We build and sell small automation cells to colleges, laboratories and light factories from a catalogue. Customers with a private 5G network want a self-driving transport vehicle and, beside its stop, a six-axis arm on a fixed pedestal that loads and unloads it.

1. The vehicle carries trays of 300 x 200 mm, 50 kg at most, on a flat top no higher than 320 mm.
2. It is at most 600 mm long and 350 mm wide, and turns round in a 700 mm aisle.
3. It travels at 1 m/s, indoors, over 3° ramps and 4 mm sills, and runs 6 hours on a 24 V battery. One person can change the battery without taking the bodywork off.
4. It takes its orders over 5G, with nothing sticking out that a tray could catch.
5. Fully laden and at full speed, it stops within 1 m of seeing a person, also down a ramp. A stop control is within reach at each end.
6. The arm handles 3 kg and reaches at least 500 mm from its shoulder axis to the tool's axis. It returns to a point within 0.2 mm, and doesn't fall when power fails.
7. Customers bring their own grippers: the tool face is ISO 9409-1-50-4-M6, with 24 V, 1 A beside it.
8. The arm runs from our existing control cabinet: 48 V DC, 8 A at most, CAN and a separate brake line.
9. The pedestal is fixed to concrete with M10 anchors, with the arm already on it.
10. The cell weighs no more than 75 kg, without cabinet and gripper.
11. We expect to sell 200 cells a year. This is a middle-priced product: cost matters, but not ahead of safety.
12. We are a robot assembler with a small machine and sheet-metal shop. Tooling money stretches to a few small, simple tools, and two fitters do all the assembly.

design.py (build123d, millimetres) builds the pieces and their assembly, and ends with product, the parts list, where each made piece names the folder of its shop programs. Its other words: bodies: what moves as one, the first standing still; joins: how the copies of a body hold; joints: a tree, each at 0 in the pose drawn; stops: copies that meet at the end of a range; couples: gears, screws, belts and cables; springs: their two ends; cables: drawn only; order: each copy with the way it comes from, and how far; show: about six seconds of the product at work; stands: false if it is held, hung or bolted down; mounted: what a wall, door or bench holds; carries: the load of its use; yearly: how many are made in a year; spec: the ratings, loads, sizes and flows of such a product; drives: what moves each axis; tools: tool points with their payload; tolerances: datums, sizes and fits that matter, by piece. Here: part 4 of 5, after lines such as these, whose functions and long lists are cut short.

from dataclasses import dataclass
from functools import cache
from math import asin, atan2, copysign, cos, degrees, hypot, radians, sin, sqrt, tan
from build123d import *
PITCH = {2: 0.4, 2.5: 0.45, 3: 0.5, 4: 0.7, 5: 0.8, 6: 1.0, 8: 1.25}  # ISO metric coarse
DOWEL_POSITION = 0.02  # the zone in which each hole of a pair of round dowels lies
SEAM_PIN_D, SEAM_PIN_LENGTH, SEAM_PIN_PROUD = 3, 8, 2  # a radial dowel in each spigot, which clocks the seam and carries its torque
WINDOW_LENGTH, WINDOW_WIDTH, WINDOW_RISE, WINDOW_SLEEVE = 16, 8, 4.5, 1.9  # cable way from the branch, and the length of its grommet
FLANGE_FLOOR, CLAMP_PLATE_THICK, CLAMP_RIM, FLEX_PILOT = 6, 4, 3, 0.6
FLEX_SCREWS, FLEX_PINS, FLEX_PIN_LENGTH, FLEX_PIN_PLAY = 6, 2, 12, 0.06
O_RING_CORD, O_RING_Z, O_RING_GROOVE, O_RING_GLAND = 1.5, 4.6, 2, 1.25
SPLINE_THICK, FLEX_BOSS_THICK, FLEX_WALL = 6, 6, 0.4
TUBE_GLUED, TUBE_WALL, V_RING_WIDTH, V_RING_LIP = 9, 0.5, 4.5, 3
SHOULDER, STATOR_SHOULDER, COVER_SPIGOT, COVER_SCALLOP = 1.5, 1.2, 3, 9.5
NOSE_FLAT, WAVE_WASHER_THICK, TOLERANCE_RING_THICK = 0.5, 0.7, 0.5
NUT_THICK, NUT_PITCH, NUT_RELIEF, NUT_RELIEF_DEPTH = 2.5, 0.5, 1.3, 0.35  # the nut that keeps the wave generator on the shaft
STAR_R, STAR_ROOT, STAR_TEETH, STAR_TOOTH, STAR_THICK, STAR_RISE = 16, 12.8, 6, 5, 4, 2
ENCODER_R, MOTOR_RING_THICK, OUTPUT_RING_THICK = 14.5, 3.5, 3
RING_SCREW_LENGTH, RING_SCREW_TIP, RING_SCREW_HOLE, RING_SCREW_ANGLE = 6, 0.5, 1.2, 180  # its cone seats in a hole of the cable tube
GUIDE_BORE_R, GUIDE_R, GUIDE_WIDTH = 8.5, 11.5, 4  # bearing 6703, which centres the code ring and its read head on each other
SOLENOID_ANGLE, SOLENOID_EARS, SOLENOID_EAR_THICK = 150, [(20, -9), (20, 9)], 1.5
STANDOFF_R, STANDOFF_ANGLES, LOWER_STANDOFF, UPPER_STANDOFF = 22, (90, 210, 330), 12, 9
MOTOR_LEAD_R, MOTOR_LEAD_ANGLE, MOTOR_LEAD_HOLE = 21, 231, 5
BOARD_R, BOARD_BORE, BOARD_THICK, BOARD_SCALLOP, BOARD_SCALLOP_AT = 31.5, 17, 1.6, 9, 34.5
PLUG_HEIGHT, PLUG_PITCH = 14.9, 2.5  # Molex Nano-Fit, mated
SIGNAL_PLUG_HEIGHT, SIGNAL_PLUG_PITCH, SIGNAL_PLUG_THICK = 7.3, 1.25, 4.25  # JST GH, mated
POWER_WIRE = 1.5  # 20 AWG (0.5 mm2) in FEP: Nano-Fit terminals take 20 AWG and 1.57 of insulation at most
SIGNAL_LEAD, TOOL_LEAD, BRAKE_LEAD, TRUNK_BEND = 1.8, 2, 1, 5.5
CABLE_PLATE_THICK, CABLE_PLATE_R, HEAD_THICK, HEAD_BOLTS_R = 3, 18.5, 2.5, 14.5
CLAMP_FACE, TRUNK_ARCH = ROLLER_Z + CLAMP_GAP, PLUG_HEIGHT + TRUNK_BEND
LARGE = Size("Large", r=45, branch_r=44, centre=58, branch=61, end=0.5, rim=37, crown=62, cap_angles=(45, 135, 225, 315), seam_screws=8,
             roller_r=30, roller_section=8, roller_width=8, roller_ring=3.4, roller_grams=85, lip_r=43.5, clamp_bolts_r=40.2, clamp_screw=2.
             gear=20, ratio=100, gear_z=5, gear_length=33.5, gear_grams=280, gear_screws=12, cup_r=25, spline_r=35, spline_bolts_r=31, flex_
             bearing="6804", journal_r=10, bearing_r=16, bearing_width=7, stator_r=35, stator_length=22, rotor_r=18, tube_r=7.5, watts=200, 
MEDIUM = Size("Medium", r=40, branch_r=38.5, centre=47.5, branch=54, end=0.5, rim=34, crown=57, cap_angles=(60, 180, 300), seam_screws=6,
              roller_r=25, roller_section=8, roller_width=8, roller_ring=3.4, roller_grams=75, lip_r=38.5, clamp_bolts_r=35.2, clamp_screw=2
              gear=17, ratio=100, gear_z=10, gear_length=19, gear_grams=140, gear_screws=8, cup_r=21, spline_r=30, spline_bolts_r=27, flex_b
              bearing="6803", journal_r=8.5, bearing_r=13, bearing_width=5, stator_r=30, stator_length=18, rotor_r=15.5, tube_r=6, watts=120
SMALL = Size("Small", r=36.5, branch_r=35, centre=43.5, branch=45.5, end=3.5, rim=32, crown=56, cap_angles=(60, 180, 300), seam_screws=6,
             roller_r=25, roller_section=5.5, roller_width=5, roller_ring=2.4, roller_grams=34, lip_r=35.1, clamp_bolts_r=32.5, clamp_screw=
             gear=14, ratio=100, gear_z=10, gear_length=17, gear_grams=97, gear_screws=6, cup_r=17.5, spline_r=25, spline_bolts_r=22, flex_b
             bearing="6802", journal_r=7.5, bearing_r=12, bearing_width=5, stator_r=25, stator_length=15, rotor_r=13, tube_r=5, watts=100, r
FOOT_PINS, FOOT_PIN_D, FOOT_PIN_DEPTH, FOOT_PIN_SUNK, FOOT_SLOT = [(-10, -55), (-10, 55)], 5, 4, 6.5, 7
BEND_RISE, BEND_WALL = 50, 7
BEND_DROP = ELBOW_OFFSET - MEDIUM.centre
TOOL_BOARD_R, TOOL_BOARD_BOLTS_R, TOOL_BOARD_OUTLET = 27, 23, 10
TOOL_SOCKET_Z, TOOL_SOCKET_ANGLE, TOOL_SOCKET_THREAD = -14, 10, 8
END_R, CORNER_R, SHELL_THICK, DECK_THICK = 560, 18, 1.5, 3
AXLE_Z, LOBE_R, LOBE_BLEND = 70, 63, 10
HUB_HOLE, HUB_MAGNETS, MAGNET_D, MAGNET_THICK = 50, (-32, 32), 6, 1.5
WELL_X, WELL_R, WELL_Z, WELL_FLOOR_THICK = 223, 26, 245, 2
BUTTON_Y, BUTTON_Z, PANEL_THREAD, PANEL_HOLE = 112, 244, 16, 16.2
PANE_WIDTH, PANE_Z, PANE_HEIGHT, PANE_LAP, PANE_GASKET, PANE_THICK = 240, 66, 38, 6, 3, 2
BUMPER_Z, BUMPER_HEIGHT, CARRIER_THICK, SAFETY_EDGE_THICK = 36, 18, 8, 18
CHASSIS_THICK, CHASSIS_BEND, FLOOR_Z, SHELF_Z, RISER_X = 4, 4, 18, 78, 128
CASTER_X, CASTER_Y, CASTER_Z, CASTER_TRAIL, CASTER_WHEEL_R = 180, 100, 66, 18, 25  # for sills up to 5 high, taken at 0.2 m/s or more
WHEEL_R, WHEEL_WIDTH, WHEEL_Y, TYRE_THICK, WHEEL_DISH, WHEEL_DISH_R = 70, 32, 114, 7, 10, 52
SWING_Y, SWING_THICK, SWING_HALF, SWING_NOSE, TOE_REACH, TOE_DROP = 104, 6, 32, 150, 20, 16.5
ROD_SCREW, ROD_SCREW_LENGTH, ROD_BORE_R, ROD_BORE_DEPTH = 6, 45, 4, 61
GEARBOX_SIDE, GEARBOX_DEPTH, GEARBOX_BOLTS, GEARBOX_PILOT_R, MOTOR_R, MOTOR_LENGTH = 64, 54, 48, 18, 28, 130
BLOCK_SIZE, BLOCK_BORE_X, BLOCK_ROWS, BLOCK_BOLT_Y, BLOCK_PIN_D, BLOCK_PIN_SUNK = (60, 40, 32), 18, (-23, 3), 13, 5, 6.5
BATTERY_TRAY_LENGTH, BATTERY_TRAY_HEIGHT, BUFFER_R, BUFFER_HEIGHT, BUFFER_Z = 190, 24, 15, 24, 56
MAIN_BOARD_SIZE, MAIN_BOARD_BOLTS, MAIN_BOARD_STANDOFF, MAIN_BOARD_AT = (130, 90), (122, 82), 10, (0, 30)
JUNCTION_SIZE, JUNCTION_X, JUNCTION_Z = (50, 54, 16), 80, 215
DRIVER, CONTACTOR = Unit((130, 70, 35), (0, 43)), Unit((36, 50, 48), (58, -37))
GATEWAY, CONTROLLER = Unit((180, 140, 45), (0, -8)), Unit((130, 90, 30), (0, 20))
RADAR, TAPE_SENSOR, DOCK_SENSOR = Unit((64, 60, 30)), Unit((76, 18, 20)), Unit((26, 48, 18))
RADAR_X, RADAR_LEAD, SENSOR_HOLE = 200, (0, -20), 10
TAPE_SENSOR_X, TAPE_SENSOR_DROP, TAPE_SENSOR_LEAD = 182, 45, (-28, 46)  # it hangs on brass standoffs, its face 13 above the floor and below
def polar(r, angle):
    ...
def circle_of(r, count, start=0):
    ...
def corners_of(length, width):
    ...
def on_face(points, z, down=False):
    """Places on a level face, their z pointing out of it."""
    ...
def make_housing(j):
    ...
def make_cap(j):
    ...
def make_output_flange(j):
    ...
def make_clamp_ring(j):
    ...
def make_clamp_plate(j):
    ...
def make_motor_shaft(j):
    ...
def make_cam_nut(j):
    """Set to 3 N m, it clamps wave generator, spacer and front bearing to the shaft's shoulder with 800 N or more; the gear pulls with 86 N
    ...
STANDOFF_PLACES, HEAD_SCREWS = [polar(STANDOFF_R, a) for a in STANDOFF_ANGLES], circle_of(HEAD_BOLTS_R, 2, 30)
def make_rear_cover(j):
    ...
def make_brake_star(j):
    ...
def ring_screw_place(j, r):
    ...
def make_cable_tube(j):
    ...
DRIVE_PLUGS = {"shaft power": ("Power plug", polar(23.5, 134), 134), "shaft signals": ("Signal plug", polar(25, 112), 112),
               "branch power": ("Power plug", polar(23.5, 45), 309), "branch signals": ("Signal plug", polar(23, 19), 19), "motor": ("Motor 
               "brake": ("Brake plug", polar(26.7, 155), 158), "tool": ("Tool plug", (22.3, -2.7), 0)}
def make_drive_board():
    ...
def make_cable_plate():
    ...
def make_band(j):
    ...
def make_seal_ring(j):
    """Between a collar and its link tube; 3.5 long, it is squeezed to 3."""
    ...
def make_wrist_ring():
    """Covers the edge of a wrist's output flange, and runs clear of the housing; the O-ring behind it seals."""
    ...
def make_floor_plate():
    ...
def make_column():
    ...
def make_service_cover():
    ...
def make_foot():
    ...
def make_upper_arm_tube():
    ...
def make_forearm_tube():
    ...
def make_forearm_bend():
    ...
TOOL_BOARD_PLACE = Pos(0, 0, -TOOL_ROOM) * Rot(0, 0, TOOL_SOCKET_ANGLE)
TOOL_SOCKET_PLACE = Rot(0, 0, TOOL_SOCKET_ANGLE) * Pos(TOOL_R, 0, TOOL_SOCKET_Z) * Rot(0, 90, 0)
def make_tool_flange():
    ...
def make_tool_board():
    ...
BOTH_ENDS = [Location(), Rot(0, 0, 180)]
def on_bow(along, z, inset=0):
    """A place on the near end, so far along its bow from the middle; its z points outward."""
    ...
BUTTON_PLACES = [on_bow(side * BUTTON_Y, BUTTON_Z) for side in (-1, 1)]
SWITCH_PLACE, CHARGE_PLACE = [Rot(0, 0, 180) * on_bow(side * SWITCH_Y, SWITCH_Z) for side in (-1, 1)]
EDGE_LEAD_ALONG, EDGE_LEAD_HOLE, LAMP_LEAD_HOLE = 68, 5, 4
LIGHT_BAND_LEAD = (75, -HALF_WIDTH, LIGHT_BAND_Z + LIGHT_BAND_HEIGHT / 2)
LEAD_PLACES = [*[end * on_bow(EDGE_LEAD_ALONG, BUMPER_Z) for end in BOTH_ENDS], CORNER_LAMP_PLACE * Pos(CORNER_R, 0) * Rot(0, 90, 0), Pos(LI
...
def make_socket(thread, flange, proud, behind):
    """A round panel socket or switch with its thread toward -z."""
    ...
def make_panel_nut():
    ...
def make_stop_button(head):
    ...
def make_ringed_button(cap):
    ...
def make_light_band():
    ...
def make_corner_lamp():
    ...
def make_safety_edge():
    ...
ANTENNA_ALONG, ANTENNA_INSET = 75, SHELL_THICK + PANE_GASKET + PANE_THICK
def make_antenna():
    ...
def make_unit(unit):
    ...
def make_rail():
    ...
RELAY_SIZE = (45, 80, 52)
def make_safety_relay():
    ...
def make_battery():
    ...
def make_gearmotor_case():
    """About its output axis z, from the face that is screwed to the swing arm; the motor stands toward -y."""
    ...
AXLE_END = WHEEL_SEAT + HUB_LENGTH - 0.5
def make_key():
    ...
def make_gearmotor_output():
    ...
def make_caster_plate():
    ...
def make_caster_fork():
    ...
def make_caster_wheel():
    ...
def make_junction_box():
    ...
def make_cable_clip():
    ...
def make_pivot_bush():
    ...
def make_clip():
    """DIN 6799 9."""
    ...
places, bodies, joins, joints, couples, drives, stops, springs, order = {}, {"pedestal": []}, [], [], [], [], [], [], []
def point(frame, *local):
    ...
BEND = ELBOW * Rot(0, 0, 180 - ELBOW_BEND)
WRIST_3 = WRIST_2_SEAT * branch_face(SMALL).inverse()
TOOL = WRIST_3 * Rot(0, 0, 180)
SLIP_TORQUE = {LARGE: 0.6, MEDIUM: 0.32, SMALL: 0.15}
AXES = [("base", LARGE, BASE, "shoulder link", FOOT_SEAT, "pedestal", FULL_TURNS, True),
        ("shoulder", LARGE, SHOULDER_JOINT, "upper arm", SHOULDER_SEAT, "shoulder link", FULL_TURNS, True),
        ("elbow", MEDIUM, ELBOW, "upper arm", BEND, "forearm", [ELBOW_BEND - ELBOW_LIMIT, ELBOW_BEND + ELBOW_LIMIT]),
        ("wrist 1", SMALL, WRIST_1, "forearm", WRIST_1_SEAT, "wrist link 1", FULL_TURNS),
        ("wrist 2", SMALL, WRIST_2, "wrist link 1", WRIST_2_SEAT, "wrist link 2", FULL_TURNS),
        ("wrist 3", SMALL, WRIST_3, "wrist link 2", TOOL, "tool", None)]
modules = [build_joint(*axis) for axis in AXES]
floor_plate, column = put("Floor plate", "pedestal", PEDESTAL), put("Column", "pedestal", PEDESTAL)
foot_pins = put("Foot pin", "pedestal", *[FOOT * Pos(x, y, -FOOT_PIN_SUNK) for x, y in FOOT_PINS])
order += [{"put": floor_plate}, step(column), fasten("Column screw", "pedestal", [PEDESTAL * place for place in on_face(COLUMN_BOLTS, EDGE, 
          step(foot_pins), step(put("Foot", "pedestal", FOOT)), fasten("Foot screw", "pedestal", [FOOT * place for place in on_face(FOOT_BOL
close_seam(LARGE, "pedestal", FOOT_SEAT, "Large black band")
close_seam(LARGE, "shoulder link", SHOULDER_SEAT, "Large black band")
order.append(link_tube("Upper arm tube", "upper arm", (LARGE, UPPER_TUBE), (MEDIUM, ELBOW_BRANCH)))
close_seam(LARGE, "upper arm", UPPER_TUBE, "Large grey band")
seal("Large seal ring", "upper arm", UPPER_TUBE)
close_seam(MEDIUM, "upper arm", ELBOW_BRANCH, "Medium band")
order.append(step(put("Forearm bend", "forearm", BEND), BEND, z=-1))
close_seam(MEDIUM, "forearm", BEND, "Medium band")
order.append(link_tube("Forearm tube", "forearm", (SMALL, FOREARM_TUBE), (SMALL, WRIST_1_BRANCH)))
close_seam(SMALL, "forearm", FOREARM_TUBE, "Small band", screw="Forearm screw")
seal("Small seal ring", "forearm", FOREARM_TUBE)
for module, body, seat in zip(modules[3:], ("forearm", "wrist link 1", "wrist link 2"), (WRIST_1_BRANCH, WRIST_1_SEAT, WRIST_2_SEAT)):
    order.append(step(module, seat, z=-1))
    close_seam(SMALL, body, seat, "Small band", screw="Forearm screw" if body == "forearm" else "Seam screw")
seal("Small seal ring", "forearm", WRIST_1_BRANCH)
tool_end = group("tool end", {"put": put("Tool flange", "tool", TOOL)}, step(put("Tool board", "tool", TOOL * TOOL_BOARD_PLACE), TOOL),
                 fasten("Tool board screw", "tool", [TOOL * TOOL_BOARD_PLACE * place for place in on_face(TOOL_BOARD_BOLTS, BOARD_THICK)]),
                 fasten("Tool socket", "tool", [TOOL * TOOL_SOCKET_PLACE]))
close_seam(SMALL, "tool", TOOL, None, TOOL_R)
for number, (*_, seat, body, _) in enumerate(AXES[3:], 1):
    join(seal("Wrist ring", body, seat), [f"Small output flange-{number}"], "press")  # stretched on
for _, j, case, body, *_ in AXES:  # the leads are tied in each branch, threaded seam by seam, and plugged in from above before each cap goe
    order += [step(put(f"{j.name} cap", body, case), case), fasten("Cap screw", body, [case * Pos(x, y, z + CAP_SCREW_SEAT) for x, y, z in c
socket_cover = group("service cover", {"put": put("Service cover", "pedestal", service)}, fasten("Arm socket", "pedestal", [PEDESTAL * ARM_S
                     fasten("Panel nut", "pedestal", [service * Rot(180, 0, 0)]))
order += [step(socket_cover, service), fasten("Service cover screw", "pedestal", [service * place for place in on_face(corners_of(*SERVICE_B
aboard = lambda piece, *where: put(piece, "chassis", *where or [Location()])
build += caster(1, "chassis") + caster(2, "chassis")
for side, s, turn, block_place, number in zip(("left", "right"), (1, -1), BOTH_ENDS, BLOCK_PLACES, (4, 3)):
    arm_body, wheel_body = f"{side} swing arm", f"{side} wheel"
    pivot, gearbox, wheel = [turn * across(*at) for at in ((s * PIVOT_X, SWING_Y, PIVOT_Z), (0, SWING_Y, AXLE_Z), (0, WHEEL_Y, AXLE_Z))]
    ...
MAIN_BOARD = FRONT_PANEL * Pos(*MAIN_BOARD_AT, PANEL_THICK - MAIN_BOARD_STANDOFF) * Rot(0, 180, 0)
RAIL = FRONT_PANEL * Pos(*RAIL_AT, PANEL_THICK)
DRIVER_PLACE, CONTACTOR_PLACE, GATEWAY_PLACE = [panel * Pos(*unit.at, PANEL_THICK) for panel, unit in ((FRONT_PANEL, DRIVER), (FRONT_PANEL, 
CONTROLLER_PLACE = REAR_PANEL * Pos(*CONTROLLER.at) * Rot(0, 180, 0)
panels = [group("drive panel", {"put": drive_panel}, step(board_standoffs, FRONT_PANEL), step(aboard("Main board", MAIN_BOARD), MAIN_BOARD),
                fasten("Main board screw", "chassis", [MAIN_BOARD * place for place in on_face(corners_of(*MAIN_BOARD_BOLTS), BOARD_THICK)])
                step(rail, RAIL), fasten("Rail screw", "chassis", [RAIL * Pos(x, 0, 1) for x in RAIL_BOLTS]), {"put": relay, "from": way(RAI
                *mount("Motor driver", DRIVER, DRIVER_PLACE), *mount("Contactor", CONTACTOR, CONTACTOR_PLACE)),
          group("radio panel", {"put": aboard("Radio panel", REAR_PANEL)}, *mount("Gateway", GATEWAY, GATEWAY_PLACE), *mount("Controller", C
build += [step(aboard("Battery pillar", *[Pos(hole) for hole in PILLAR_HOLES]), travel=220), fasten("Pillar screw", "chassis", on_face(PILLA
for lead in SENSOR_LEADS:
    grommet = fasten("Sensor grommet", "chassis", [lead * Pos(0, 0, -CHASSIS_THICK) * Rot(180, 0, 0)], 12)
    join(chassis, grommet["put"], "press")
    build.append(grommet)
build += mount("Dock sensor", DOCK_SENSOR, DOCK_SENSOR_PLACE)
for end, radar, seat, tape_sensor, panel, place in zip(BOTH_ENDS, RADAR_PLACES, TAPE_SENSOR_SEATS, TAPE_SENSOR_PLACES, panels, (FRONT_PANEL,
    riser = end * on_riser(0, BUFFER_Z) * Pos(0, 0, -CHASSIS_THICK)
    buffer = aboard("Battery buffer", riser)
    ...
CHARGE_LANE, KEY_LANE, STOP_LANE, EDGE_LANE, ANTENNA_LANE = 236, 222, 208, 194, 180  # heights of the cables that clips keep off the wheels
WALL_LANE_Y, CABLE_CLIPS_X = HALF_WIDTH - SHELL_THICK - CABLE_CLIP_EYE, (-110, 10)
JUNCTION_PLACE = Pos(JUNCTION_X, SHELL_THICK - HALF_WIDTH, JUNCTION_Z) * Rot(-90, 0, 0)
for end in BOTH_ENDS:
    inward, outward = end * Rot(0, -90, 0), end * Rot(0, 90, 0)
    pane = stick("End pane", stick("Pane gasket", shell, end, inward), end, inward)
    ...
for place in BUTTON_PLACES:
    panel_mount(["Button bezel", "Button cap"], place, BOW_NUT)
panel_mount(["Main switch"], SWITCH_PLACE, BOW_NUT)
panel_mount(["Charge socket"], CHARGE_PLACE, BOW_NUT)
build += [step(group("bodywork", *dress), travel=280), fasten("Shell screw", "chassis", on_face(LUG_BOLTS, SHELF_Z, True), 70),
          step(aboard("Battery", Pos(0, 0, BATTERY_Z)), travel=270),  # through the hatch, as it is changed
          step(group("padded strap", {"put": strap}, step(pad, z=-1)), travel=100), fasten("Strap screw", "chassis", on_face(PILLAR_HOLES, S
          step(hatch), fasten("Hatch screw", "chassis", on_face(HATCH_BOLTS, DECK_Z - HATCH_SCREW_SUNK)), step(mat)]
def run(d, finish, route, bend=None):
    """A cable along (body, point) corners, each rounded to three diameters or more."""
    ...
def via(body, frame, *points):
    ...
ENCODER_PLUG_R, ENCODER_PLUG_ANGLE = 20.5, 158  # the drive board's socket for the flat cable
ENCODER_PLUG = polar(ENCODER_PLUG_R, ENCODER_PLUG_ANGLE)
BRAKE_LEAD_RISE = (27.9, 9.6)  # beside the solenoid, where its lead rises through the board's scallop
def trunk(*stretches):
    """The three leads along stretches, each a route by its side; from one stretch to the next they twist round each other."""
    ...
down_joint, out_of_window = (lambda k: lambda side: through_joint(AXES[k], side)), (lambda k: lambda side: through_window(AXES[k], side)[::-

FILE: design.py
trunk(down_joint(2), lambda side: via("forearm", BEND, (0, side, 0), (0, side, -BEND_DROP / 2), (BEND_RISE / 2, side, -BEND_DROP), (BEND_RISE + 20, side, -BEND_DROP)), out_of_window(3))
run(TOOL_LEAD, "black rubber", via("wrist link 2", WRIST_3, *[(*DRIVE_PLUGS["tool"][1], SMALL.board_top + z) for z in (SIGNAL_PLUG_HEIGHT, TRUNK_ARCH)],
                                   (0, 0, SMALL.board_top + TRUNK_ARCH), (0, 0, SMALL.tube_top + SLIP_RING_FLANGE)))
run(TOOL_LEAD, "black rubber", via("tool", TOOL, (0, 0, SMALL.tube_top - SLIP_RING_LENGTH - 5)) + via("tool", TOOL * TOOL_BOARD_PLACE, (0, 0, BOARD_THICK)))
run(TOOL_LEAD, "black rubber", via("tool", TOOL * TOOL_BOARD_PLACE, *[(TOOL_BOARD_OUTLET + x, 0, BOARD_THICK + 2) for x in (2, 5)]) + via("tool", TOOL * TOOL_SOCKET_PLACE, (0, 0, -12), (0, 0, -9)))

for _, j, case, body, *_ in AXES:
    _, (plug_x, plug_y), _ = DRIVE_PLUGS["motor"]
    for pole, offset in zip((1, -1, 0), circle_of(0.58 * POWER_WIRE, 3, 60)):
        (x, y, _), (u, v, _) = [Vector(polar(r, MOTOR_LEAD_ANGLE)) + Vector(offset) for r in (MOTOR_LEAD_R, BOARD_R - 0.5)]
        run(POWER_WIRE, "black rubber", via(body, case, (x, y, j.stator + j.stator_length), (x, y, j.cover_top + 3.5), (u, v, j.board - 2.5), (u, v, j.board_top + TRUNK_ARCH),
                                            *[(plug_x + pole * PLUG_PITCH, plug_y, j.board_top + z) for z in (TRUNK_ARCH, PLUG_HEIGHT)]))
    coil, plug_top = j.cover_top + 5, j.board_top + SIGNAL_PLUG_HEIGHT
    run(BRAKE_LEAD, "black rubber", via(body, case * Rot(0, 0, SOLENOID_ANGLE), (BRAKE_LEAD_RISE[0], 5.5, coil), (*BRAKE_LEAD_RISE, coil), (*BRAKE_LEAD_RISE, plug_top + 8))
        + via(body, case, *[(*DRIVE_PLUGS["brake"][1], plug_top + z) for z in (8, 0)]))
    head = j.cable_plate - HEAD_THICK / 2
    run(0.5, "white plastic", via(body, case, (*polar(CABLE_PLATE_R - 1, ENCODER_PLUG_ANGLE), head), (*ENCODER_PLUG, head), (*ENCODER_PLUG, j.board_top)))

# The main board's sockets, in the board's own coordinates
MAIN_SOCKETS = {"battery": (-52, 12), "drives": (-52, -12), "rear tape sensor": (-36, 38), "controller": (-18, 38), "gateway": (0, 38), "enable": (16, 38),
                "motor driver": (-35, -38), "safety relay": (-2, -35), "front tape sensor": (28, -38), "body": (55, 15)}
UNDER_PANELS, OVER_PANELS, BESIDE_BATTERY, BEHIND_BOARD = 89.5, 262.5, 106.5, 119  # lanes
PAST_BATTERY, OVER_MOTORS = 61, 254  # lanes that leave the battery free to lift out
BRAKE_LANE = (123, 256)  # y and z of the brakes' cables
MOTOR_Y, MOTOR_TOP = SWING_Y - GEARBOX_DEPTH / 2, AXLE_Z + GEARBOX_SIDE / 2 + MOTOR_LENGTH


def wire(d, finish, *spots):
    run(d, finish + " rubber", [spot if isinstance(spot[0], str) else ("chassis", spot) for spot in spots])


def from_socket(name, x):
    """Out of a socket of the main board, toward the battery as far as x."""
    face, y, z = point(MAIN_BOARD, *MAIN_SOCKETS[name], BOARD_THICK)
    return [(face, y, z), (x, y, z)], y


def from_behind(place, depth, straight):
    return [point(place, 0, 0, -depth), point(place, 0, 0, -depth - straight)]


def on_relay(x, y, side):
    """A terminal on the safety relay's upper or lower face."""
    return x, y, RAIL.position.Z + side * RELAY_SIZE[1] / 2


def supply_wiring():
    lead, y = from_socket("battery", 70)
    wire(6, "red", *lead[:1], (70, 36, lead[0][2]), (70, 36, BATTERY_TOP))
    lead, y = from_socket("enable", 80)
    wire(3, "grey", *lead, (80, y, BATTERY_TOP))
    lead, y = from_socket("drives", 114)
    wire(6, "red", *lead, (114, y, UNDER_PANELS), (173, 58, UNDER_PANELS), point(CONTACTOR_PLACE, 0, -25, 24))
    wire(6, "red", point(CONTACTOR_PLACE, 0, 25, 24), point(DRIVER_PLACE, 58, -35, 24))
    lead, y = from_socket("motor driver", BEHIND_BOARD)
    wire(3, "grey", *lead, (BEHIND_BOARD, y, UNDER_PANELS), (167, 25, UNDER_PANELS), point(DRIVER_PLACE, 25, -35, 18))
    _, width, height = TAPE_SENSOR.size
    front, rear = [[point(hole, 0, 0, 12), *[point(sensor, TAPE_SENSOR_LEAD[0], -width / 2 - behind, height / 2) for behind in (10, 0)]]
                   for hole, sensor in zip(SENSOR_LEADS[2:], TAPE_SENSOR_PLACES)]
    lead, y = from_socket("front tape sensor", BESIDE_BATTERY)
    wire(3, "grey", *lead, (BESIDE_BATTERY, *front[0][1:]), *front)
    lead, y = from_socket("rear tape sensor", BEHIND_BOARD)
    wire(3, "grey", *lead, (BESIDE_BATTERY, PAST_BATTERY, OVER_MOTORS), (-BESIDE_BATTERY, PAST_BATTERY, OVER_MOTORS), (-BESIDE_BATTERY, rear[0][1], 190), (-BESIDE_BATTERY, *rear[0][1:]), *rear)
    for name, side, socket in (("controller", 1, point(CONTROLLER_PLACE, PAST_BATTERY, 45, 15)), ("gateway", -1, point(GATEWAY_PLACE, PAST_BATTERY, 70, 23))):
        lead, y = from_socket(name, 110)
        wire(4, "grey", *lead, (BESIDE_BATTERY, side * PAST_BATTERY, OVER_PANELS), (*socket[:2], OVER_PANELS), socket)
    wire(4, "blue", point(CONTROLLER_PLACE, 12, 45, 15), (-129, 12, OVER_PANELS), (-172, 12, OVER_PANELS), point(GATEWAY_PLACE, -12, 70, 23))


def motor_wiring():
    for side, s in (("left", 1), ("right", -1)):
        for d, finish, x, lane, depth in ((5, "orange", 12, 118, 14), (4, "green", -12, 128, 26)):
            way_in = point(DRIVER_PLACE, s * 65, 23, depth)
            wire(d, finish, (f"{side} swing arm", (x, s * MOTOR_Y, MOTOR_TOP)), (f"{side} swing arm", (x, s * MOTOR_Y, 250)), (x + 60, s * lane, 250), (way_in[0], s * lane, 250), way_in)
        x, y, z = terminal = on_relay(187, RAIL.position.Y + 5 + 11 * s, 1)
        wire(3, "yellow", *[(f"{side} swing arm", (0, s * MOTOR_Y, height)) for height in (MOTOR_TOP, BRAKE_LANE[1])],
             *[(along, s * BRAKE_LANE[0], BRAKE_LANE[1]) for along in (60, x)], (x, s * BRAKE_LANE[0], z + 12), (x, y, z + 12), terminal)


def safety_wiring():
    lead, y = from_socket("safety relay", BESIDE_BATTERY + 3)
    wire(5, "yellow", *lead, (*lead[1][:2], UNDER_PANELS), (158, -12, UNDER_PANELS), on_relay(170, -15, -1))
    front, rear = [point(place, 0, 0, 0) for place in SENSOR_LEADS[:2]]
    wire(3, "yellow", front, (*front[:2], UNDER_PANELS), (195, -25, UNDER_PANELS), on_relay(195, -25, -1))
    wire(3, "yellow", rear, (*rear[:2], UNDER_PANELS), (-BESIDE_BATTERY, -28, UNDER_PANELS), (-BESIDE_BATTERY, -28, 190), (-BESIDE_BATTERY, -PAST_BATTERY, OVER_MOTORS),
         (BESIDE_BATTERY, -PAST_BATTERY - 8, OVER_MOTORS), (130, -PAST_BATTERY - 8, OVER_PANELS), (198, -45, OVER_PANELS), on_relay(198, -45, 1))
    dock = point(SENSOR_LEADS[4], 0, 0, 0)
    wire(3, "yellow", dock, (115, *dock[1:]), (115, dock[1], UNDER_PANELS), (150, 12, UNDER_PANELS), (202, 12, UNDER_PANELS), (202, -14, UNDER_PANELS), on_relay(202, -14, -1))
    tracks = point(DRIVER_PLACE, -25, -20, DRIVER.size[2])
    wire(3, "green", tracks, (198, *tracks[1:]), on_relay(198, tracks[1], 1))
    wire(3, "yellow", point(RAIL, RELAY_SIZE[0] / 2, 0, 30), point(CONTACTOR_PLACE, -18, 0, 30))


def body_wiring():
    rear, front, below = JUNCTION_X - JUNCTION_SIZE[0] / 2, JUNCTION_X + JUNCTION_SIZE[0] / 2, JUNCTION_Z - JUNCTION_SIZE[1] / 2
    from_far, from_near = (lambda z: [(-190, -WALL_LANE_Y, z), (rear, -WALL_LANE_Y, z)]), (lambda z: [(190, -WALL_LANE_Y, z), (front, -WALL_LANE_Y, z)])
    lead, y = from_socket("body", JUNCTION_X)
    wire(8, "black", *lead, point(JUNCTION_PLACE, 0, JUNCTION_Z - lead[0][2], JUNCTION_SIZE[2]))
    stop_buttons = [from_behind(end * Pos(WELL_X, 0, WELL_Z), 32, 13) for end in BOTH_ENDS]
    edges = [from_behind(place, -CARRIER_THICK, 26) for place in LEAD_PLACES[:2]]
    wire(3, "yellow", *stop_buttons[0], (212, -120, STOP_LANE), *from_near(STOP_LANE))
    wire(3, "yellow", *stop_buttons[1], (-212, -120, STOP_LANE), *from_far(STOP_LANE))
    wire(3, "yellow", *edges[0], (*edges[0][1][:2], EDGE_LANE), (214, -120, EDGE_LANE), *from_near(EDGE_LANE))
    wire(3, "yellow", *edges[1], (*edges[1][1][:2], EDGE_LANE - 20), (-212, -120, EDGE_LANE), *from_far(EDGE_LANE))
    wire(2, "grey", *from_behind(BUTTON_PLACES[0], 24, 12), *from_near(CHARGE_LANE))
    wire(2, "yellow", *from_behind(BUTTON_PLACES[1], 24, 12), (205, 40, KEY_LANE), (205, -120, KEY_LANE), *from_near(KEY_LANE))
    wire(3, "grey", *from_behind(SWITCH_PLACE, 20, 15), (-204, -120, KEY_LANE), *from_far(KEY_LANE))
    wire(4, "red", *from_behind(CHARGE_PLACE, 14, 16), (-208, -120, CHARGE_LANE), *from_far(CHARGE_LANE))
    wire(2, "grey", *from_behind(LEAD_PLACES[2], 0, 18), (front - 10, -138, 165), (front - 10, -138, below))
    wire(2, "grey", *from_behind(LEAD_PLACES[3], 0, 14), (LIGHT_BAND_LEAD[0], -138, below))


def antenna_wiring():
    for s in (1, -1):
        front, rear = [from_behind(end * on_bow(s * ANTENNA_ALONG, PANE_Z), ANTENNA_INSET + 1, 8) for end in BOTH_ENDS]
        plugs = [point(GATEWAY_PLACE, -s * y, GATEWAY.size[1] / 2, 8) for y in (45, -75)]
        over = [(x, y, z + 12) for x, y, z in plugs]
        wire(2, "black", *front, (*front[1][:2], ANTENNA_LANE), (200, s * WALL_LANE_Y, ANTENNA_LANE), (-150, s * WALL_LANE_Y, ANTENNA_LANE),
             (over[0][0], s * 125, 200), (over[0][0], s * 125, over[0][2] + 6), over[0], plugs[0])
        wire(2, "black", *rear, (*rear[1][:2], 200), (-210, -s * 85, over[1][2]), over[1], plugs[1])


for loom in (supply_wiring, motor_wiring, safety_wiring, body_wiring, antenna_wiring):
    loom()

# ================================================================ the pieces
GREY, BLACK, BODY_GREY = "#b4b4b4 paint", "#1c1c1c plastic", "#9c9c9c paint"
WHEEL_MOTOR = "brushless servo motor 24 V 150 W, geared 25:1 at a right angle, with encoder and 24 V power-off brake of 4 N m at the output"
SLIP_RING = "capsule slip ring, 4 ways, 4 A, with a rubber drive sleeve"
ALUMINIUM, STEEL, SHEET = "aluminium 6061-T6", "mild steel S235", "steel DC01"


def made(name, material, finish, folder=None, **more):
    return {name: {"folder": folder or name.lower().replace(" ", "_"), "material": material, "finish": finish, **more}}


def bought(names, what, finish=None, material="steel", **more):
    """names: a piece, or the pieces of one unit with their grams."""
    look = {"finish": finish, "material": material} if finish else {}
    return {name: {"bought": what, **look, **({"grams": grams} if grams else {}), **more} for name, grams in (names.items() if isinstance(names, dict) else [(names, None)])}


def thread(d, start, end, male=False, pitch=None):
    return {"male": male, "d": d, "pitch": pitch or PITCH[d], "from": list(start), "to": list(end)}


def panel_thread(d, length, pitch=1):
    return [thread(d, (0, 0, 0), (0, 0, -length), True, pitch)]


def joint_pieces(j):
    n, k = j.name, j.stator_r / LARGE.stator_r
    # The rigid rings have the catalogue's pilots and bolt circles: 70 and 62, 60 and 54, 50 and 44. The cam's bore has a flat. Teeth and oval are left out
    gear = f"strain wave reducer component set, size {j.gear}, {'long' if j.gear_length > j.cup_r else 'short'} cup, {j.ratio}:1, {2 * j.spline_r:g} x {j.gear_length}"
    motor = f"frameless torque motor {2 * j.stator_r} x {j.stator_length}, 48 V {j.watts} W at {j.rpm} rpm"
    roller = f"crossed-roller bearing RAU{2 * j.roller_r}0{j.roller_width}, {2 * j.roller_r} x {2 * j.seat_r:g} x {j.roller_width}"
    flex_taps = [thread(j.flex_screw, (x, y, j.gear_z), (x, y, j.gear_z + FLEX_BOSS_THICK)) for x, y in j.flex_bolts]
    nut_thread = lambda male: [thread(j.nut_thread, (0, 0, j.nut), (0, 0, j.cam), male, NUT_PITCH)]
    return {
        **made(f"{n} housing", "aluminium A356", GREY), **made(f"{n} cap", "ABS", BLACK), **made(f"{n} output flange", ALUMINIUM, "aluminium"),
        **made(f"{n} clamp ring", ALUMINIUM, "aluminium"), **made(f"{n} clamp plate", ALUMINIUM, "aluminium"),
        **made(f"{n} motor shaft", "steel C45", "steel", threads=nut_thread(True)), **made(f"{n} rear cover", ALUMINIUM, "aluminium"),
        **made(f"{n} cam nut", "stainless steel 304", "stainless steel", threads=nut_thread(False)),
        **made(f"{n} brake star", "stainless steel 304", "stainless steel"), **made(f"{n} cable tube", "stainless steel 304", "stainless steel"),
        **bought({f"{n} stator": round(400 * k ** 3)}, motor, "copper"), **bought({f"{n} rotor": round(90 * k ** 3)}, motor, "blackened steel"),
        **bought({f"{n} circular spline": round(0.43 * j.gear_grams), f"{n} wave generator": round(0.34 * j.gear_grams)}, gear, "steel"),
        **bought({f"{n} flexspline": round(0.23 * j.gear_grams)}, gear, "steel", threads=flex_taps),
        **bought({f"{n} output bearing outer": round(0.55 * j.roller_grams), f"{n} output bearing inner": round(0.45 * j.roller_grams)}, roller, "steel"),
        **bought(f"{n} shaft bearing outer", f"BEARING {j.bearing}"), **bought(f"{n} shaft bearing inner", f"BEARING {j.bearing}"),
        **bought(f"{n} O-ring", f"ORING {2 * j.gland_r:g}x{O_RING_CORD}"),
        **bought({f"{n} cam spacer": 2}, f"ground bearing spacer {2 * j.journal_r:g} x {2 * (j.journal_r + SHOULDER):g} x {j.front_bearing - j.cam_top:g}", "steel"),
        **bought({f"{n} shim": 0.5}, f"shim ring, bore {2 * j.roller_r}, picked from 0.14 to 0.3 in steps of 0.02", "stainless steel", "stainless steel 304"),
        **bought({f"{n} V-ring": 0.4}, f"V-ring seal for a {2 * j.tube_r:g} mm shaft, 5.5 wide free and {V_RING_WIDTH} fitted", "black rubber", "rubber NBR"),
        **bought({f"{n} cable bush": 0.4}, f"slit cable grommet for a {2 * (j.tube_r - TUBE_WALL):g} mm hole", "black rubber", "rubber EPDM"),
        **bought({f"{n} lead grommet": 0.2}, f"slit cable grommet for a {MOTOR_LEAD_HOLE} mm hole, {j.cover_top - j.rear_bearing:g} long", "black rubber", "rubber EPDM"),
        **bought({f"{n} wave washer": 0.8}, f"wave spring washer for a {j.bearing} bearing, free height 2, 50 N at {WAVE_WASHER_THICK}", "blackened steel", "spring steel"),
        **bought({f"{n} tolerance ring": 0.4}, f"tolerance ring {2 * j.nose_r:g} x {STAR_THICK}, spring clip that slips at {SLIP_TORQUE[j]} N m", "stainless steel", "stainless spring steel 301"),
        **bought({f"{n} motor encoder ring": 6}, f"magnetic pole ring of the motor encoder on a steel hub, bore {2 * j.nose_r:g}", "blackened steel"),
        **bought({f"{n} output encoder ring": 6}, f"magnetic code ring of the absolute encoder, bore {2 * j.tube_r:g}, on a {2 * GUIDE_BORE_R:g} mm hub", "blackened steel",
                 threads=[thread(2, *[point(ring_screw_place(j, r), 0, 0, 0) for r in (ENCODER_R, j.tube_r)])]),
    }


def dowelled(holes):
    return {"features": [{"at": point(hole, 0, 0, 0), "position": DOWEL_POSITION} for hole in holes]}


tolerances = {"Pivot block": dowelled(on_face(BLOCK_PINS, BLOCK_PIN_SUNK / 2)),
              **{f"{j.name} clamp plate": dowelled(on_face(j.flex_pins, j.flange_top + CLAMP_PLATE_THICK / 2)) for j in (LARGE, MEDIUM, SMALL)},
              **{f"{j.name} output flange": dowelled(on_face(j.flex_pins, j.flange_top - FLANGE_FLOOR / 2)) for j in (LARGE, MEDIUM, SMALL)}}

SCREWS = {  # each is set with medium thread locker
    "Seam screw": ("ISO10642", 3, 10), "Clamp ring screw": ("ISO10642", 2, 8), "Gear screw": ("ISO4762", 3, 12), "Flange screw M4": ("ISO4762", 4, 16),
    "Flange screw M3": ("ISO4762", 3, 16), "Rear cover screw": ("ISO7380", 3, 10), "Solenoid screw": ("ISO4762", 2, 6), "Encoder head screw": ("ISO4762", 2, 5),
    "Saddle screw": ("ISO4762", 2, 4), "Cable plate screw": ("ISO7380", 3, 8), "Cap screw": ("ISO4762", 3, 10), "Foot screw": ("ISO4762", 6, 25),
    "Column screw": ("ISO10642", 8, 35), "Caster screw": ("ISO7380", 6, 8), "Gearbox screw": ("ISO7380", 5, 16), "Axle screw": ("ISO7380", 5, 12),
    "Suspension screw": ("ISO7380", 6, 16), "Main board screw": ("ISO7380", 3, 6), "Rail screw": ("ISO7380", 4, 6),
    "Unit screw": ("ISO7380", 4, 6), "Pillar screw": ("ISO7380", 5, 12), "Strap screw": ("ISO7380", 5, 16), "Panel screw": ("ISO7380", 4, 10),
    "Bumper screw": ("ISO7380", 5, 8), "Shell screw": ("ISO7380", 4, 8), "Forearm screw": ("ISO10642", 3, 8), "Large clamp ring screw": ("ISO10642", 2.5, 10),
    "Tool board screw": ("ISO7380", 3, 6), "Service cover screw": ("ISO7380", 4, 10), "Branch saddle screw": ("ISO4762", 2, 6), "Hatch screw": ("ISO10642", 3, 8),
}
STANDOFFS = {"Lower standoff": (3, LOWER_STANDOFF), "Upper standoff": (3, UPPER_STANDOFF), "Sensor standoff": (4, TAPE_SENSOR_DROP)}
GROMMETS = {"Edge grommet": (EDGE_LEAD_HOLE, SHELL_THICK + CARRIER_THICK), "Lamp grommet": (LAMP_LEAD_HOLE, SHELL_THICK), "Sensor grommet": (SENSOR_HOLE, CHASSIS_THICK)}

DOCK = -170


def arm_at(*angles):
    return {axis[0]: angle for axis, angle in zip(AXES, angles)}


def driven_to(x, turn=0):
    """The vehicle at x and turned on the spot, with the wheels' angles that this takes."""
    swept = radians(turn) * (WHEEL_Y + WHEEL_WIDTH / 2)
    move = {"vehicle.slide": x, "vehicle.turn": turn, "left wheel": round(degrees((x - swept) / WHEEL_R)), "right wheel": round(degrees((x + swept) / WHEEL_R))}
    for number, (u, v) in enumerate(CASTER_PLACES, 1):
        move[f"caster roll {number}"] = round(degrees((x + radians(turn) * hypot(u, v)) / CASTER_WHEEL_R))
        move[f"caster swivel {number}"] = round(degrees(atan2(u, -v))) if turn else 0
    return move


if __name__ == "__main__":
    def copies(name, piece=None):
        return [place * (piece or make_screw(*SCREWS[name])) for place in places[name]]

    assembly = Compound(children=[
        *copies("Floor plate", make_floor_plate()),  # Floor plate
        *copies("Column", make_column()),  # Column
        *copies("Foot pin", make_dowel(FOOT_PIN_D, 10)),  # Foot pin
        *copies("Service cover", make_service_cover()),  # Service cover
        *copies("Arm socket", make_socket(PANEL_THREAD, 20, 10, 14)),  # Arm socket
        *copies("Foot", make_foot()),  # Foot
        *copies("Upper arm tube", make_upper_arm_tube()),  # Upper arm tube
        *copies("Forearm bend", make_forearm_bend()),  # Forearm bend
        *copies("Forearm tube", make_forearm_tube()),  # Forearm tube
        *copies("Tool flange", make_tool_flange()),  # Tool flange
        *copies("Tool board", make_tool_board()),  # Tool board
        *copies("Tool socket", make_socket(TOOL_SOCKET_THREAD, 11, 4, 9)),  # Tool socket
        *copies("Large housing", make_housing(LARGE)),  # Large housing
        *copies("Large cap", make_cap(LARGE)),  # Large cap
        *copies("Large output flange", make_output_flange(LARGE)),  # Large output flange
        *copies("Large clamp ring", make_clamp_ring(LARGE)),  # Large clamp ring
        *copies("Large clamp plate", make_clamp_plate(LARGE)),  # Large clamp plate
        *copies("Large motor shaft", make_motor_shaft(LARGE)),  # Large motor shaft
        *copies("Large rear cover", make_rear_cover(LARGE)),  # Large rear cover
        *copies("Large brake star", make_brake_star(LARGE)),  # Large brake star
        *copies("Large cable tube", make_cable_tube(LARGE)),  # Large cable tube
        *copies("Large stator", make_stator(LARGE)),  # Large stator
        *copies("Large rotor", make_rotor(LARGE)),  # Large rotor
        *copies("Large circular spline", make_circular_spline(LARGE)),  # Large circular spline
        *copies("Large flexspline", make_flexspline(LARGE)),  # Large flexspline

        *copies("Large wave generator", make_wave_generator(LARGE)),  # Large wave generator
        *copies("Large cam spacer", make_cam_spacer(LARGE)),  # Large cam spacer
        *copies("Large cam nut", make_cam_nut(LARGE)),  # Large cam nut
        *copies("Large shim", make_shim(LARGE)),  # Large shim
        *copies("Large V-ring", make_v_ring(LARGE)),  # Large V-ring
        *copies("Large O-ring", make_o_ring(LARGE)),  # Large O-ring
        *copies("Large cable bush", make_cable_bush(LARGE)),  # Large cable bush
        *copies("Large lead grommet", make_lead_grommet(LARGE)),  # Large lead grommet
        *copies("Large wave washer", make_wave_washer(LARGE)),  # Large wave washer
        *copies("Large tolerance ring", make_tolerance_ring(LARGE)),  # Large tolerance ring
        *copies("Large motor encoder ring", make_motor_encoder_ring(LARGE)),  # Large motor encoder ring
        *copies("Large output encoder ring", make_output_encoder_ring(LARGE)),  # Large output encoder ring
        *copies("Large output bearing outer", make_output_bearing(LARGE, outer=True)),  # Large output bearing outer
        *copies("Large output bearing inner", make_output_bearing(LARGE, outer=False)),  # Large output bearing inner
        *copies("Large shaft bearing outer", make_shaft_bearing(LARGE, outer=True)),  # Large shaft bearing outer
        *copies("Large shaft bearing inner", make_shaft_bearing(LARGE, outer=False)),  # Large shaft bearing inner
        *copies("Medium housing", make_housing(MEDIUM)),  # Medium housing
        *copies("Medium cap", make_cap(MEDIUM)),  # Medium cap
        *copies("Medium output flange", make_output_flange(MEDIUM)),  # Medium output flange
        *copies("Medium clamp ring", make_clamp_ring(MEDIUM)),  # Medium clamp ring
        *copies("Medium clamp plate", make_clamp_plate(MEDIUM)),  # Medium clamp plate
        *copies("Medium motor shaft", make_motor_shaft(MEDIUM)),  # Medium motor shaft
        *copies("Medium rear cover", make_rear_cover(MEDIUM)),  # Medium rear cover
        *copies("Medium brake star", make_brake_star(MEDIUM)),  # Medium brake star
        *copies("Medium cable tube", make_cable_tube(MEDIUM)),  # Medium cable tube
        *copies("Medium stator", make_stator(MEDIUM)),  # Medium stator
        *copies("Medium rotor", make_rotor(MEDIUM)),  # Medium rotor
        *copies("Medium circular spline", make_circular_spline(MEDIUM)),  # Medium circular spline
        *copies("Medium flexspline", make_flexspline(MEDIUM)),  # Medium flexspline
        *copies("Medium wave generator", make_wave_generator(MEDIUM)),  # Medium wave generator
        *copies("Medium cam spacer", make_cam_spacer(MEDIUM)),  # Medium cam spacer
        *copies("Medium cam nut", make_cam_nut(MEDIUM)),  # Medium cam nut
        *copies("Medium shim", make_shim(MEDIUM)),  # Medium shim
        *copies("Medium V-ring", make_v_ring(MEDIUM)),  # Medium V-ring
        *copies("Medium O-ring", make_o_ring(MEDIUM)),  # Medium O-ring
        *copies("Medium cable bush", make_cable_bush(MEDIUM)),  # Medium cable bush
        *copies("Medium lead grommet", make_lead_grommet(MEDIUM)),  # Medium lead grommet
        *copies("Medium wave washer", make_wave_washer(MEDIUM)),  # Medium wave washer
        *copies("Medium tolerance ring", make_tolerance_ring(MEDIUM)),  # Medium tolerance ring
        *copies("Medium motor encoder ring", make_motor_encoder_ring(MEDIUM)),  # Medium motor encoder ring
        *copies("Medium output encoder ring", make_output_encoder_ring(MEDIUM)),  # Medium output encoder ring
        *copies("Medium output bearing outer", make_output_bearing(MEDIUM, outer=True)),  # Medium output bearing outer
        *copies("Medium output bearing inner", make_output_bearing(MEDIUM, outer=False)),  # Medium output bearing inner
        *copies("Medium shaft bearing outer", make_shaft_bearing(MEDIUM, outer=True)),  # Medium shaft bearing outer
        *copies("Medium shaft bearing inner", make_shaft_bearing(MEDIUM, outer=False)),  # Medium shaft bearing inner
        *copies("Small housing", make_housing(SMALL)),  # Small housing
        *copies("Small cap", make_cap(SMALL)),  # Small cap
        *copies("Small output flange", make_output_flange(SMALL)),  # Small output flange
        *copies("Small clamp ring", make_clamp_ring(SMALL)),  # Small clamp ring
        *copies("Small clamp plate", make_clamp_plate(SMALL)),  # Small clamp plate
        *copies("Small motor shaft", make_motor_shaft(SMALL)),  # Small motor shaft
        *copies("Small rear cover", make_rear_cover(SMALL)),  # Small rear cover
        *copies("Small brake star", make_brake_star(SMALL)),  # Small brake star
        *copies("Small cable tube", make_cable_tube(SMALL)),  # Small cable tube
        *copies("Small stator", make_stator(SMALL)),  # Small stator
        *copies("Small rotor", make_rotor(SMALL)),  # Small rotor
        *copies("Small circular spline", make_circular_spline(SMALL)),  # Small circular spline
        *copies("Small flexspline", make_flexspline(SMALL)),  # Small flexspline
        *copies("Small wave generator", make_wave_generator(SMALL)),  # Small wave generator
        *copies("Small cam spacer", make_cam_spacer(SMALL)),  # Small cam spacer
        *copies("Small cam nut", make_cam_nut(SMALL)),  # Small cam nut
        *copies("Small shim", make_shim(SMALL)),  # Small shim
        *copies("Small V-ring", make_v_ring(SMALL)),  # Small V-ring
        *copies("Small O-ring", make_o_ring(SMALL)),  # Small O-ring
        *copies("Small cable bush", make_cable_bush(SMALL)),  # Small cable bush
        *copies("Small lead grommet", make_lead_grommet(SMALL)),  # Small lead grommet
        *copies("Small wave washer", make_wave_washer(SMALL)),  # Small wave washer
        *copies("Small tolerance ring", make_tolerance_ring(SMALL)),  # Small tolerance ring
        *copies("Small motor encoder ring", make_motor_encoder_ring(SMALL)),  # Small motor encoder ring
        *copies("Small output encoder ring", make_output_encoder_ring(SMALL)),  # Small output encoder ring
        *copies("Small output bearing outer", make_output_bearing(SMALL, outer=True)),  # Small output bearing outer
        *copies("Small output bearing inner", make_output_bearing(SMALL, outer=False)),  # Small output bearing inner
        *copies("Small shaft bearing outer", make_shaft_bearing(SMALL, outer=True)),  # Small shaft bearing outer
        *copies("Small shaft bearing inner", make_shaft_bearing(SMALL, outer=False)),  # Small shaft bearing inner
        *copies("Drive board", make_drive_board()),  # Drive board
        *copies("Power plug", make_plug(2)),  # Power plug
        *copies("Motor plug", make_plug(3)),  # Motor plug
        *copies("Signal plug", make_signal_plug(3)),  # Signal plug
        *copies("Brake plug", make_signal_plug(2)),  # Brake plug
        *copies("Tool plug", make_signal_plug(4)),  # Tool plug
        *copies("Window grommet", make_window_grommet()),  # Window grommet
        *copies("Branch saddle", make_branch_saddle()),  # Branch saddle
        *copies("Cable saddle", make_cable_saddle()),  # Cable saddle
        *copies("Guide bearing outer", make_guide_bearing(outer=True)),  # Guide bearing outer
        *copies("Guide bearing inner", make_guide_bearing(outer=False)),  # Guide bearing inner
        *copies("Cable plate", make_cable_plate()),  # Cable plate
        *copies("Encoder head", make_encoder_head()),  # Encoder head
        *copies("Brake solenoid", make_brake_solenoid()),  # Brake solenoid
        *copies("Lower standoff", make_standoff(*STANDOFFS["Lower standoff"])),  # Lower standoff
        *copies("Upper standoff", make_standoff(*STANDOFFS["Upper standoff"])),  # Upper standoff
        *copies("Slip ring stator", make_slip_ring(rotor=False)),  # Slip ring stator
        *copies("Slip ring rotor", make_slip_ring(rotor=True)),  # Slip ring rotor
        *copies("Large black band", make_band(LARGE)),  # Large black band
        *copies("Large grey band", make_band(LARGE)),  # Large grey band
        *copies("Medium band", make_band(MEDIUM)),  # Medium band
        *copies("Small band", make_band(SMALL)),  # Small band
        *copies("Large seal ring", make_seal_ring(LARGE)),  # Large seal ring
        *copies("Small seal ring", make_seal_ring(SMALL)),  # Small seal ring
        *copies("Wrist ring", make_wrist_ring()),  # Wrist ring
        *copies("Gear pin 4", make_dowel(4, FLEX_PIN_LENGTH)),  # Gear pin 4
        *copies("Gear pin 3", make_dowel(3, FLEX_PIN_LENGTH)),  # Gear pin 3
        *copies("Seam pin", make_dowel(SEAM_PIN_D, SEAM_PIN_LENGTH)),  # Seam pin
        *copies("Shell", make_shell()),  # Shell
        *copies("Deck rim", make_deck_rim()),  # Deck rim
        *copies("Hatch", make_hatch()),  # Hatch
        *copies("Deck mat", make_deck_mat()),  # Deck mat
        *copies("Well wall", make_well_wall()),  # Well wall
        *copies("Well floor", make_well_floor()),  # Well floor
        *copies("Shell lug", make_shell_lug()),  # Shell lug
        *copies("Pane gasket", make_pane_gasket()),  # Pane gasket
        *copies("End pane", make_end_pane()),  # End pane
        *copies("Vent filter", make_vent_filter()),  # Vent filter
        *copies("Side ring", make_side_ring()),  # Side ring
        *copies("Hub cover", make_hub_cover()),  # Hub cover
        *copies("Bumper carrier", make_bumper_carrier()),  # Bumper carrier
        *copies("Safety edge", make_safety_edge()),  # Safety edge
        *copies("Light band", make_light_band()),  # Light band
        *copies("Corner lamp", make_corner_lamp()),  # Corner lamp
        *copies("Antenna", make_antenna()),  # Antenna
        *copies("Panel nut", make_panel_nut()),  # Panel nut
        *copies("Chassis", make_chassis()),  # Chassis
        *copies("Post", make_post()),  # Post
        *copies("Top frame", make_top_frame()),  # Top frame
        *copies("Battery tray", make_battery_tray()),  # Battery tray
        *copies("Battery strap", make_battery_strap()),  # Battery strap
        *copies("Battery pad", make_battery_pad()),  # Battery pad
        *copies("Battery pillar", make_battery_pillar()),  # Battery pillar
        *copies("Cable clip", make_cable_clip()),  # Cable clip
        *copies("Drive panel", make_drive_panel()),  # Drive panel
        *copies("Radio panel", make_radio_panel()),  # Radio panel
        *copies("Main board", make_main_board()),  # Main board
        *copies("Swing arm", make_swing_arm()),  # Swing arm
        *copies("Pivot pin", make_pivot_pin()),  # Pivot pin
        *copies("Pivot block", make_pivot_block()),  # Pivot block
        *copies("Pivot bush", make_pivot_bush()),  # Pivot bush
        *copies("Caster shoe", make_caster_shoe()),  # Caster shoe
        *copies("Arm lug", make_arm_lug()),  # Arm lug
        *copies("Drive spring", make_drive_spring()),  # Drive spring
        *copies("Guide rod", make_guide_rod()),  # Guide rod
        *copies("Rod screw with thread lock", make_rod_screw()),  # Rod screw with thread lock
        *copies("Caster pad", make_caster_pad()),  # Caster pad
        *copies("Bumper strut", make_bumper_strut()),  # Bumper strut
        *copies("Wheel hub", make_wheel_hub()),  # Wheel hub
        *copies("Tyre", make_tyre()),  # Tyre
        *copies("Axle washer", make_axle_washer()),  # Axle washer
        *copies("Gearmotor case", make_gearmotor_case()),  # Gearmotor case
        *copies("Gearmotor output", make_gearmotor_output()),  # Gearmotor output
        *copies("Caster plate", make_caster_plate()),  # Caster plate
        *copies("Caster fork", make_caster_fork()),  # Caster fork
        *copies("Caster wheel", make_caster_wheel()),  # Caster wheel
        *copies("Battery", make_battery()),  # Battery
        *copies("Safety relay", make_safety_relay()),  # Safety relay
        *copies("Wheel key", make_key()),  # Wheel key
        *copies("Pivot clip", make_clip()),  # Pivot clip
        *copies("Mounting rail", make_rail()),  # Mounting rail
        *copies("Motor driver", make_unit(DRIVER)),  # Motor driver
        *copies("Contactor", make_unit(CONTACTOR)),  # Contactor
        *copies("Gateway", make_unit(GATEWAY)),  # Gateway
        *copies("Controller", make_unit(CONTROLLER)),  # Controller
        *copies("Radar", make_unit(RADAR)),  # Radar
        *copies("Tape sensor", make_unit(TAPE_SENSOR)),  # Tape sensor
        *copies("Sensor standoff", make_standoff(*STANDOFFS["Sensor standoff"])),  # Sensor standoff
        *copies("Sensor screw", make_screw("ISO7380", 4, 8)),  # Sensor screw
        *copies("Dock sensor", make_unit(DOCK_SENSOR)),  # Dock sensor
        *copies("Stop button body", make_stop_button(head=False)),  # Stop button body
        *copies("Stop button head", make_stop_button(head=True)),  # Stop button head
        *copies("Button bezel", make_ringed_button(cap=False)),  # Button bezel
        *copies("Button cap", make_ringed_button(cap=True)),  # Button cap
        *copies("Main switch", make_socket(PANEL_THREAD, 19, 3, 20)),  # Main switch
        *copies("Charge socket", make_socket(PANEL_THREAD, 19, 6, 14)),  # Charge socket
        *copies("Cover magnet", make_ring(0, MAGNET_D / 2, 0, MAGNET_THICK)),  # Cover magnet
        *copies("Block pin", make_dowel(BLOCK_PIN_D, 10)),  # Block pin
        *copies("Junction box", make_junction_box()),  # Junction box
        *copies("Battery buffer", make_turned((0, -BUFFER_HEIGHT), (0.84 * BUFFER_R, -BUFFER_HEIGHT), (BUFFER_R, 0), (0, 0))),  # Battery buffer
        *copies("Edge grommet", make_grommet(*GROMMETS["Edge grommet"])),  # Edge grommet
        *copies("Lamp grommet", make_grommet(*GROMMETS["Lamp grommet"])),  # Lamp grommet
        *copies("Sensor grommet", make_grommet(*GROMMETS["Sensor grommet"])),  # Sensor grommet
        *copies("Board standoff", make_ring(1.5, STANDOFF_SHANK / 2, 0, MAIN_BOARD_STANDOFF)),  # Board standoff
        *copies("Seam screw"),  # Seam screw
        *copies("Clamp ring screw"),  # Clamp ring screw
        *copies("Gear screw"),  # Gear screw
        *copies("Flange screw M4"),  # Flange screw M4
        *copies("Flange screw M3"),  # Flange screw M3
        *copies("Rear cover screw"),  # Rear cover screw
        *copies("Solenoid screw"),  # Solenoid screw
        *copies("Encoder head screw"),  # Encoder head screw
        *copies("Ring screw", make_screw("ISO4027", 2, RING_SCREW_LENGTH)),  # Ring screw
        *copies("Saddle screw"),  # Saddle screw
        *copies("Branch saddle screw"),  # Branch saddle screw
        *copies("Cable plate screw"),  # Cable plate screw
        *copies("Cap screw"),  # Cap screw
        *copies("Foot screw"),  # Foot screw
        *copies("Column screw"),  # Column screw
        *copies("Caster screw"),  # Caster screw
        *copies("Gearbox screw"),  # Gearbox screw
        *copies("Axle screw"),  # Axle screw
        *copies("Suspension screw"),  # Suspension screw
        *copies("Main board screw"),  # Main board screw
        *copies("Rail screw"),  # Rail screw
        *copies("Unit screw"),  # Unit screw
        *copies("Hatch screw"),  # Hatch screw
        *copies("Pillar screw"),  # Pillar screw
        *copies("Strap screw"),  # Strap screw
        *copies("Panel screw"),  # Panel screw
        *copies("Bumper screw"),  # Bumper screw
        *copies("Shell screw"),  # Shell screw
        *copies("Forearm screw"),  # Forearm screw
        *copies("Large clamp ring screw"),  # Large clamp ring screw
        *copies("Tool board screw"),  # Tool board screw
        *copies("Service cover screw"),  # Service cover screw
    ])

product = {
    "name": "5G mobile robot with pedestal arm",
    "yearly": 200,
    "pieces": {
        **made("Floor plate", STEEL, GREY), **made("Column", ALUMINIUM, "aluminium"), **made("Foot", ALUMINIUM, "#1c1c1c paint"),
        **made("Upper arm tube", ALUMINIUM, "aluminium"), **made("Forearm tube", ALUMINIUM, "aluminium"), **made("Forearm bend", "aluminium A356", GREY),
        **made("Tool flange", ALUMINIUM, "#1c1c1c paint"), **made("Tool board", "FR4", "green"), **made("Service cover", "aluminium 5052-H32", "aluminium"),
        **joint_pieces(LARGE), **joint_pieces(MEDIUM), **joint_pieces(SMALL),
        **made("Drive board", "FR4", "green"), **made("Cable plate", "aluminium 5052-H32", "aluminium"),
        **made("Large black band", "rubber EPDM", "black rubber", "large_band"), **made("Large grey band", "rubber EPDM", "#b4b4b4 plastic", "large_band"),
        **made("Medium band", "rubber EPDM", "black rubber"), **made("Small band", "rubber EPDM", "#b4b4b4 plastic"),
        **made("Large seal ring", "rubber EPDM", "black rubber"), **made("Small seal ring", "rubber EPDM", "black rubber"), **made("Wrist ring", "rubber EPDM", "black rubber"),
        **bought("Gear pin 4", f"ISO2338 4x{FLEX_PIN_LENGTH}"), **bought("Gear pin 3", f"ISO2338 3x{FLEX_PIN_LENGTH}"), **bought("Seam pin", f"ISO2338 {SEAM_PIN_D}x{SEAM_PIN_LENGTH}"),
        **bought({"Ring screw": 0.1}, f"cone-point set screw ISO 4027 M2x{RING_SCREW_LENGTH}", "blackened steel", threads=[thread(2, (0, 0, 0), (0, 0, 0.75 - RING_SCREW_LENGTH), True)]),
        **bought({"Guide bearing outer": 2.5, "Guide bearing inner": 1.5}, "ball bearing 6703, 17 x 23 x 4", "steel"),
        **bought({"Power plug": 1}, "Molex Nano-Fit header and keyed plug, 2 poles, 8 A", BLACK, "plastic"),
        **bought({"Motor plug": 1.4}, "Molex Nano-Fit header and keyed plug, 3 poles, 8 A", BLACK, "plastic"),
        **bought({"Signal plug": 0.3}, "JST GH header and keyed plug, 3 poles, 1 A", "white plastic", "plastic"),
        **bought({"Brake plug": 0.2}, "JST GH header and keyed plug, 2 poles, 1 A", "white plastic", "plastic"),
        **bought({"Tool plug": 0.4}, "JST GH header and keyed plug, 4 poles, 1 A", "white plastic", "plastic"),
        **bought({"Cable saddle": 0.6}, "screw-fixed cable saddle with tie", "white plastic", "nylon"),
        **bought({"Branch saddle": 0.4}, "two-screw cable saddle with tie", "white plastic", "nylon"),
        **bought({"Window grommet": 0.3}, f"slit oval cable grommet for a {WINDOW_LENGTH} x {WINDOW_WIDTH} hole", "black rubber", "rubber EPDM"),
        **bought({"Brake solenoid": 12}, "brake solenoid 48 V 3 W with sprung locking pin, 3 mm stroke", "blue plastic"),
        **bought({"Encoder head": 5}, "read head of the absolute encoder, 19 bit, 3.3 V", "green plastic", "plastic", threads=[thread(2, (x, y, 0), (x, y, -HEAD_THICK)) for x, y in HEAD_SCREWS]),
        **bought({"Slip ring stator": 4}, SLIP_RING, BLACK, "plastic"),
        **bought({"Slip ring rotor": 2}, SLIP_RING, "black rubber", "rubber"),  # one piece with its sleeve
        **{name: {"bought": f"hexagon standoff M{d} x {length}, male-female", "finish": "brass", "material": "brass",
                  "threads": [thread(d, (0, 0, 0), (0, 0, -STANDOFF_STUD), True), thread(d, (0, 0, length), (0, 0, length - 6.5))]} for name, (d, length) in STANDOFFS.items()},
        **bought("Foot pin", "ISO2338 5x10"),
        **bought({"Arm socket": 30}, "M16 keyed hybrid panel socket, 48 V 10 A, brake line and CAN, with strain relief", "stainless steel", threads=panel_thread(PANEL_THREAD, 14)),
        **bought({"Tool socket": 6}, "M8 panel socket, 4 pins, 24 V and CAN, with dust cap", "white plastic", "plastic", threads=panel_thread(TOOL_SOCKET_THREAD, 9)),
        **made("Shell", SHEET, BODY_GREY), **made("Deck rim", STEEL, BODY_GREY), **made("Hatch", "aluminium 5052-H32", BODY_GREY),
        **made("Deck mat", "rubber EPDM", "#9c9c9c plastic"),
        **made("Well wall", SHEET, BODY_GREY), **made("Well floor", SHEET, BODY_GREY), **made("Shell lug", STEEL, BODY_GREY),
        **made("Pane gasket", "rubber EPDM", "#555555 plastic"), **made("End pane", "ABS", "#8c8c8c plastic"), **made("Vent filter", "foam", "black rubber"),
        **made("Side ring", "acrylic", "#3c48e0 plastic"), **made("Hub cover", "acrylic", "white plastic"), **made("Bumper carrier", ALUMINIUM, "white paint"),
        **made("Chassis", STEEL, "dark grey paint"), **made("Post", STEEL, "dark grey paint"), **made("Top frame", STEEL, "dark grey paint"),
        **made("Battery tray", SHEET, "dark grey paint"), **made("Battery strap", STEEL, "zinc steel"),
        **made("Battery pillar", ALUMINIUM, "aluminium"), **made("Battery pad", "foam", "black rubber"), **bought("Battery buffer", f"FOOT {2 * BUFFER_R}x{BUFFER_HEIGHT}"),
        **made("Drive panel", "aluminium 5052-H32", "aluminium"), **made("Radio panel", "aluminium 5052-H32", "aluminium"), **made("Main board", "FR4", "green"),
        **made("Swing arm", STEEL, "zinc steel"), **made("Pivot pin", "structural steel S355", "zinc steel"), **made("Pivot block", ALUMINIUM, "aluminium"),
        **made("Caster shoe", STEEL, "zinc steel"), **made("Caster pad", STEEL, "dark grey paint"), **made("Bumper strut", STEEL, "dark grey paint"),
        **made("Wheel hub", ALUMINIUM, "aluminium"), **made("Tyre", "TPU", "#303030 plastic"), **made("Axle washer", "stainless steel 304", "stainless steel"),
        **made("Arm lug", STEEL, "zinc steel"), **made("Drive spring", "spring steel", "blackened steel"), **made("Guide rod", "free-cutting steel 11SMnPb30", "zinc steel"),
        **bought("Rod screw with thread lock", f"ISO4017 M{ROD_SCREW}x{ROD_SCREW_LENGTH}", "zinc steel"),
        **bought({"Gearmotor case": 2100}, WHEEL_MOTOR, "blackened steel",
                 threads=[thread(5, (x, y, 0), (x, y, -12)) for x, y in corners_of(GEARBOX_BOLTS, GEARBOX_BOLTS)]),
        **bought({"Gearmotor output": 360}, WHEEL_MOTOR, "steel",
                 threads=[thread(5, (0, 0, AXLE_END), (0, 0, AXLE_END - 12))]),
        **bought({"Wheel key": 3}, "parallel key DIN 6885 A 5x5x16", "steel"), **bought("Pivot clip", "DIN6799 9"),
        **bought({"Pivot bush": 14}, "flanged sintered bronze bush 12 x 16 x 16, flange 22 x 2", "bronze", "bronze"),
        **bought({"Caster plate": 100, "Caster fork": 70}, "swivel caster 50 mm, 50 kg, plate fitting", "zinc steel"),
        **bought({"Caster wheel": 50}, "swivel caster 50 mm, 50 kg, plate fitting", "#303030 plastic", "polyurethane"),
        **bought({"Battery": 5000}, "LiFePO4 battery pack 24 V 20 Ah with BMS protection, thermistor and enable input", "#28507a plastic", "plastic"),
        **bought({"Motor driver": 450}, "two-axis servo driver 24 V 2 x 10 A, 20 A peak, with encoder outputs, a brake request signal and CAN", "blackened steel", "aluminium"),
        **bought({"Contactor": 160}, "safety contactor 24 V 30 A, two poles in series", BLACK, "plastic"),
        **bought({"Safety relay": 230}, "configurable two-channel safety relay 24 V for stop buttons, safety edges and OSSD sensors, with two-axis speed monitor, "
                                        "muting, field select, two stop outputs of 2 A, CAN and rail clip", "yellow plastic", "plastic"),
        **bought({"Mounting rail": 35}, "mounting rail EN 60715 35 x 7.5", "zinc steel"),
        **bought({"Gateway": 1000}, "5G vehicle gateway 24 V 15 W with Ethernet and CAN", "aluminium", "aluminium"),
        **bought({"Controller": 420}, "fanless vehicle controller 24 V 12 W", "blackened steel", "aluminium"),
        **bought({"Radar": 120}, "60 GHz safety radar sensor 24 V 3 W, PL d, two OSSD outputs, warning output, field select inputs, 50 ms", BLACK, "plastic"),
        **bought({"Tape sensor": 60}, "magnetic tape guide sensor 24 V, CAN", BLACK, "plastic"),
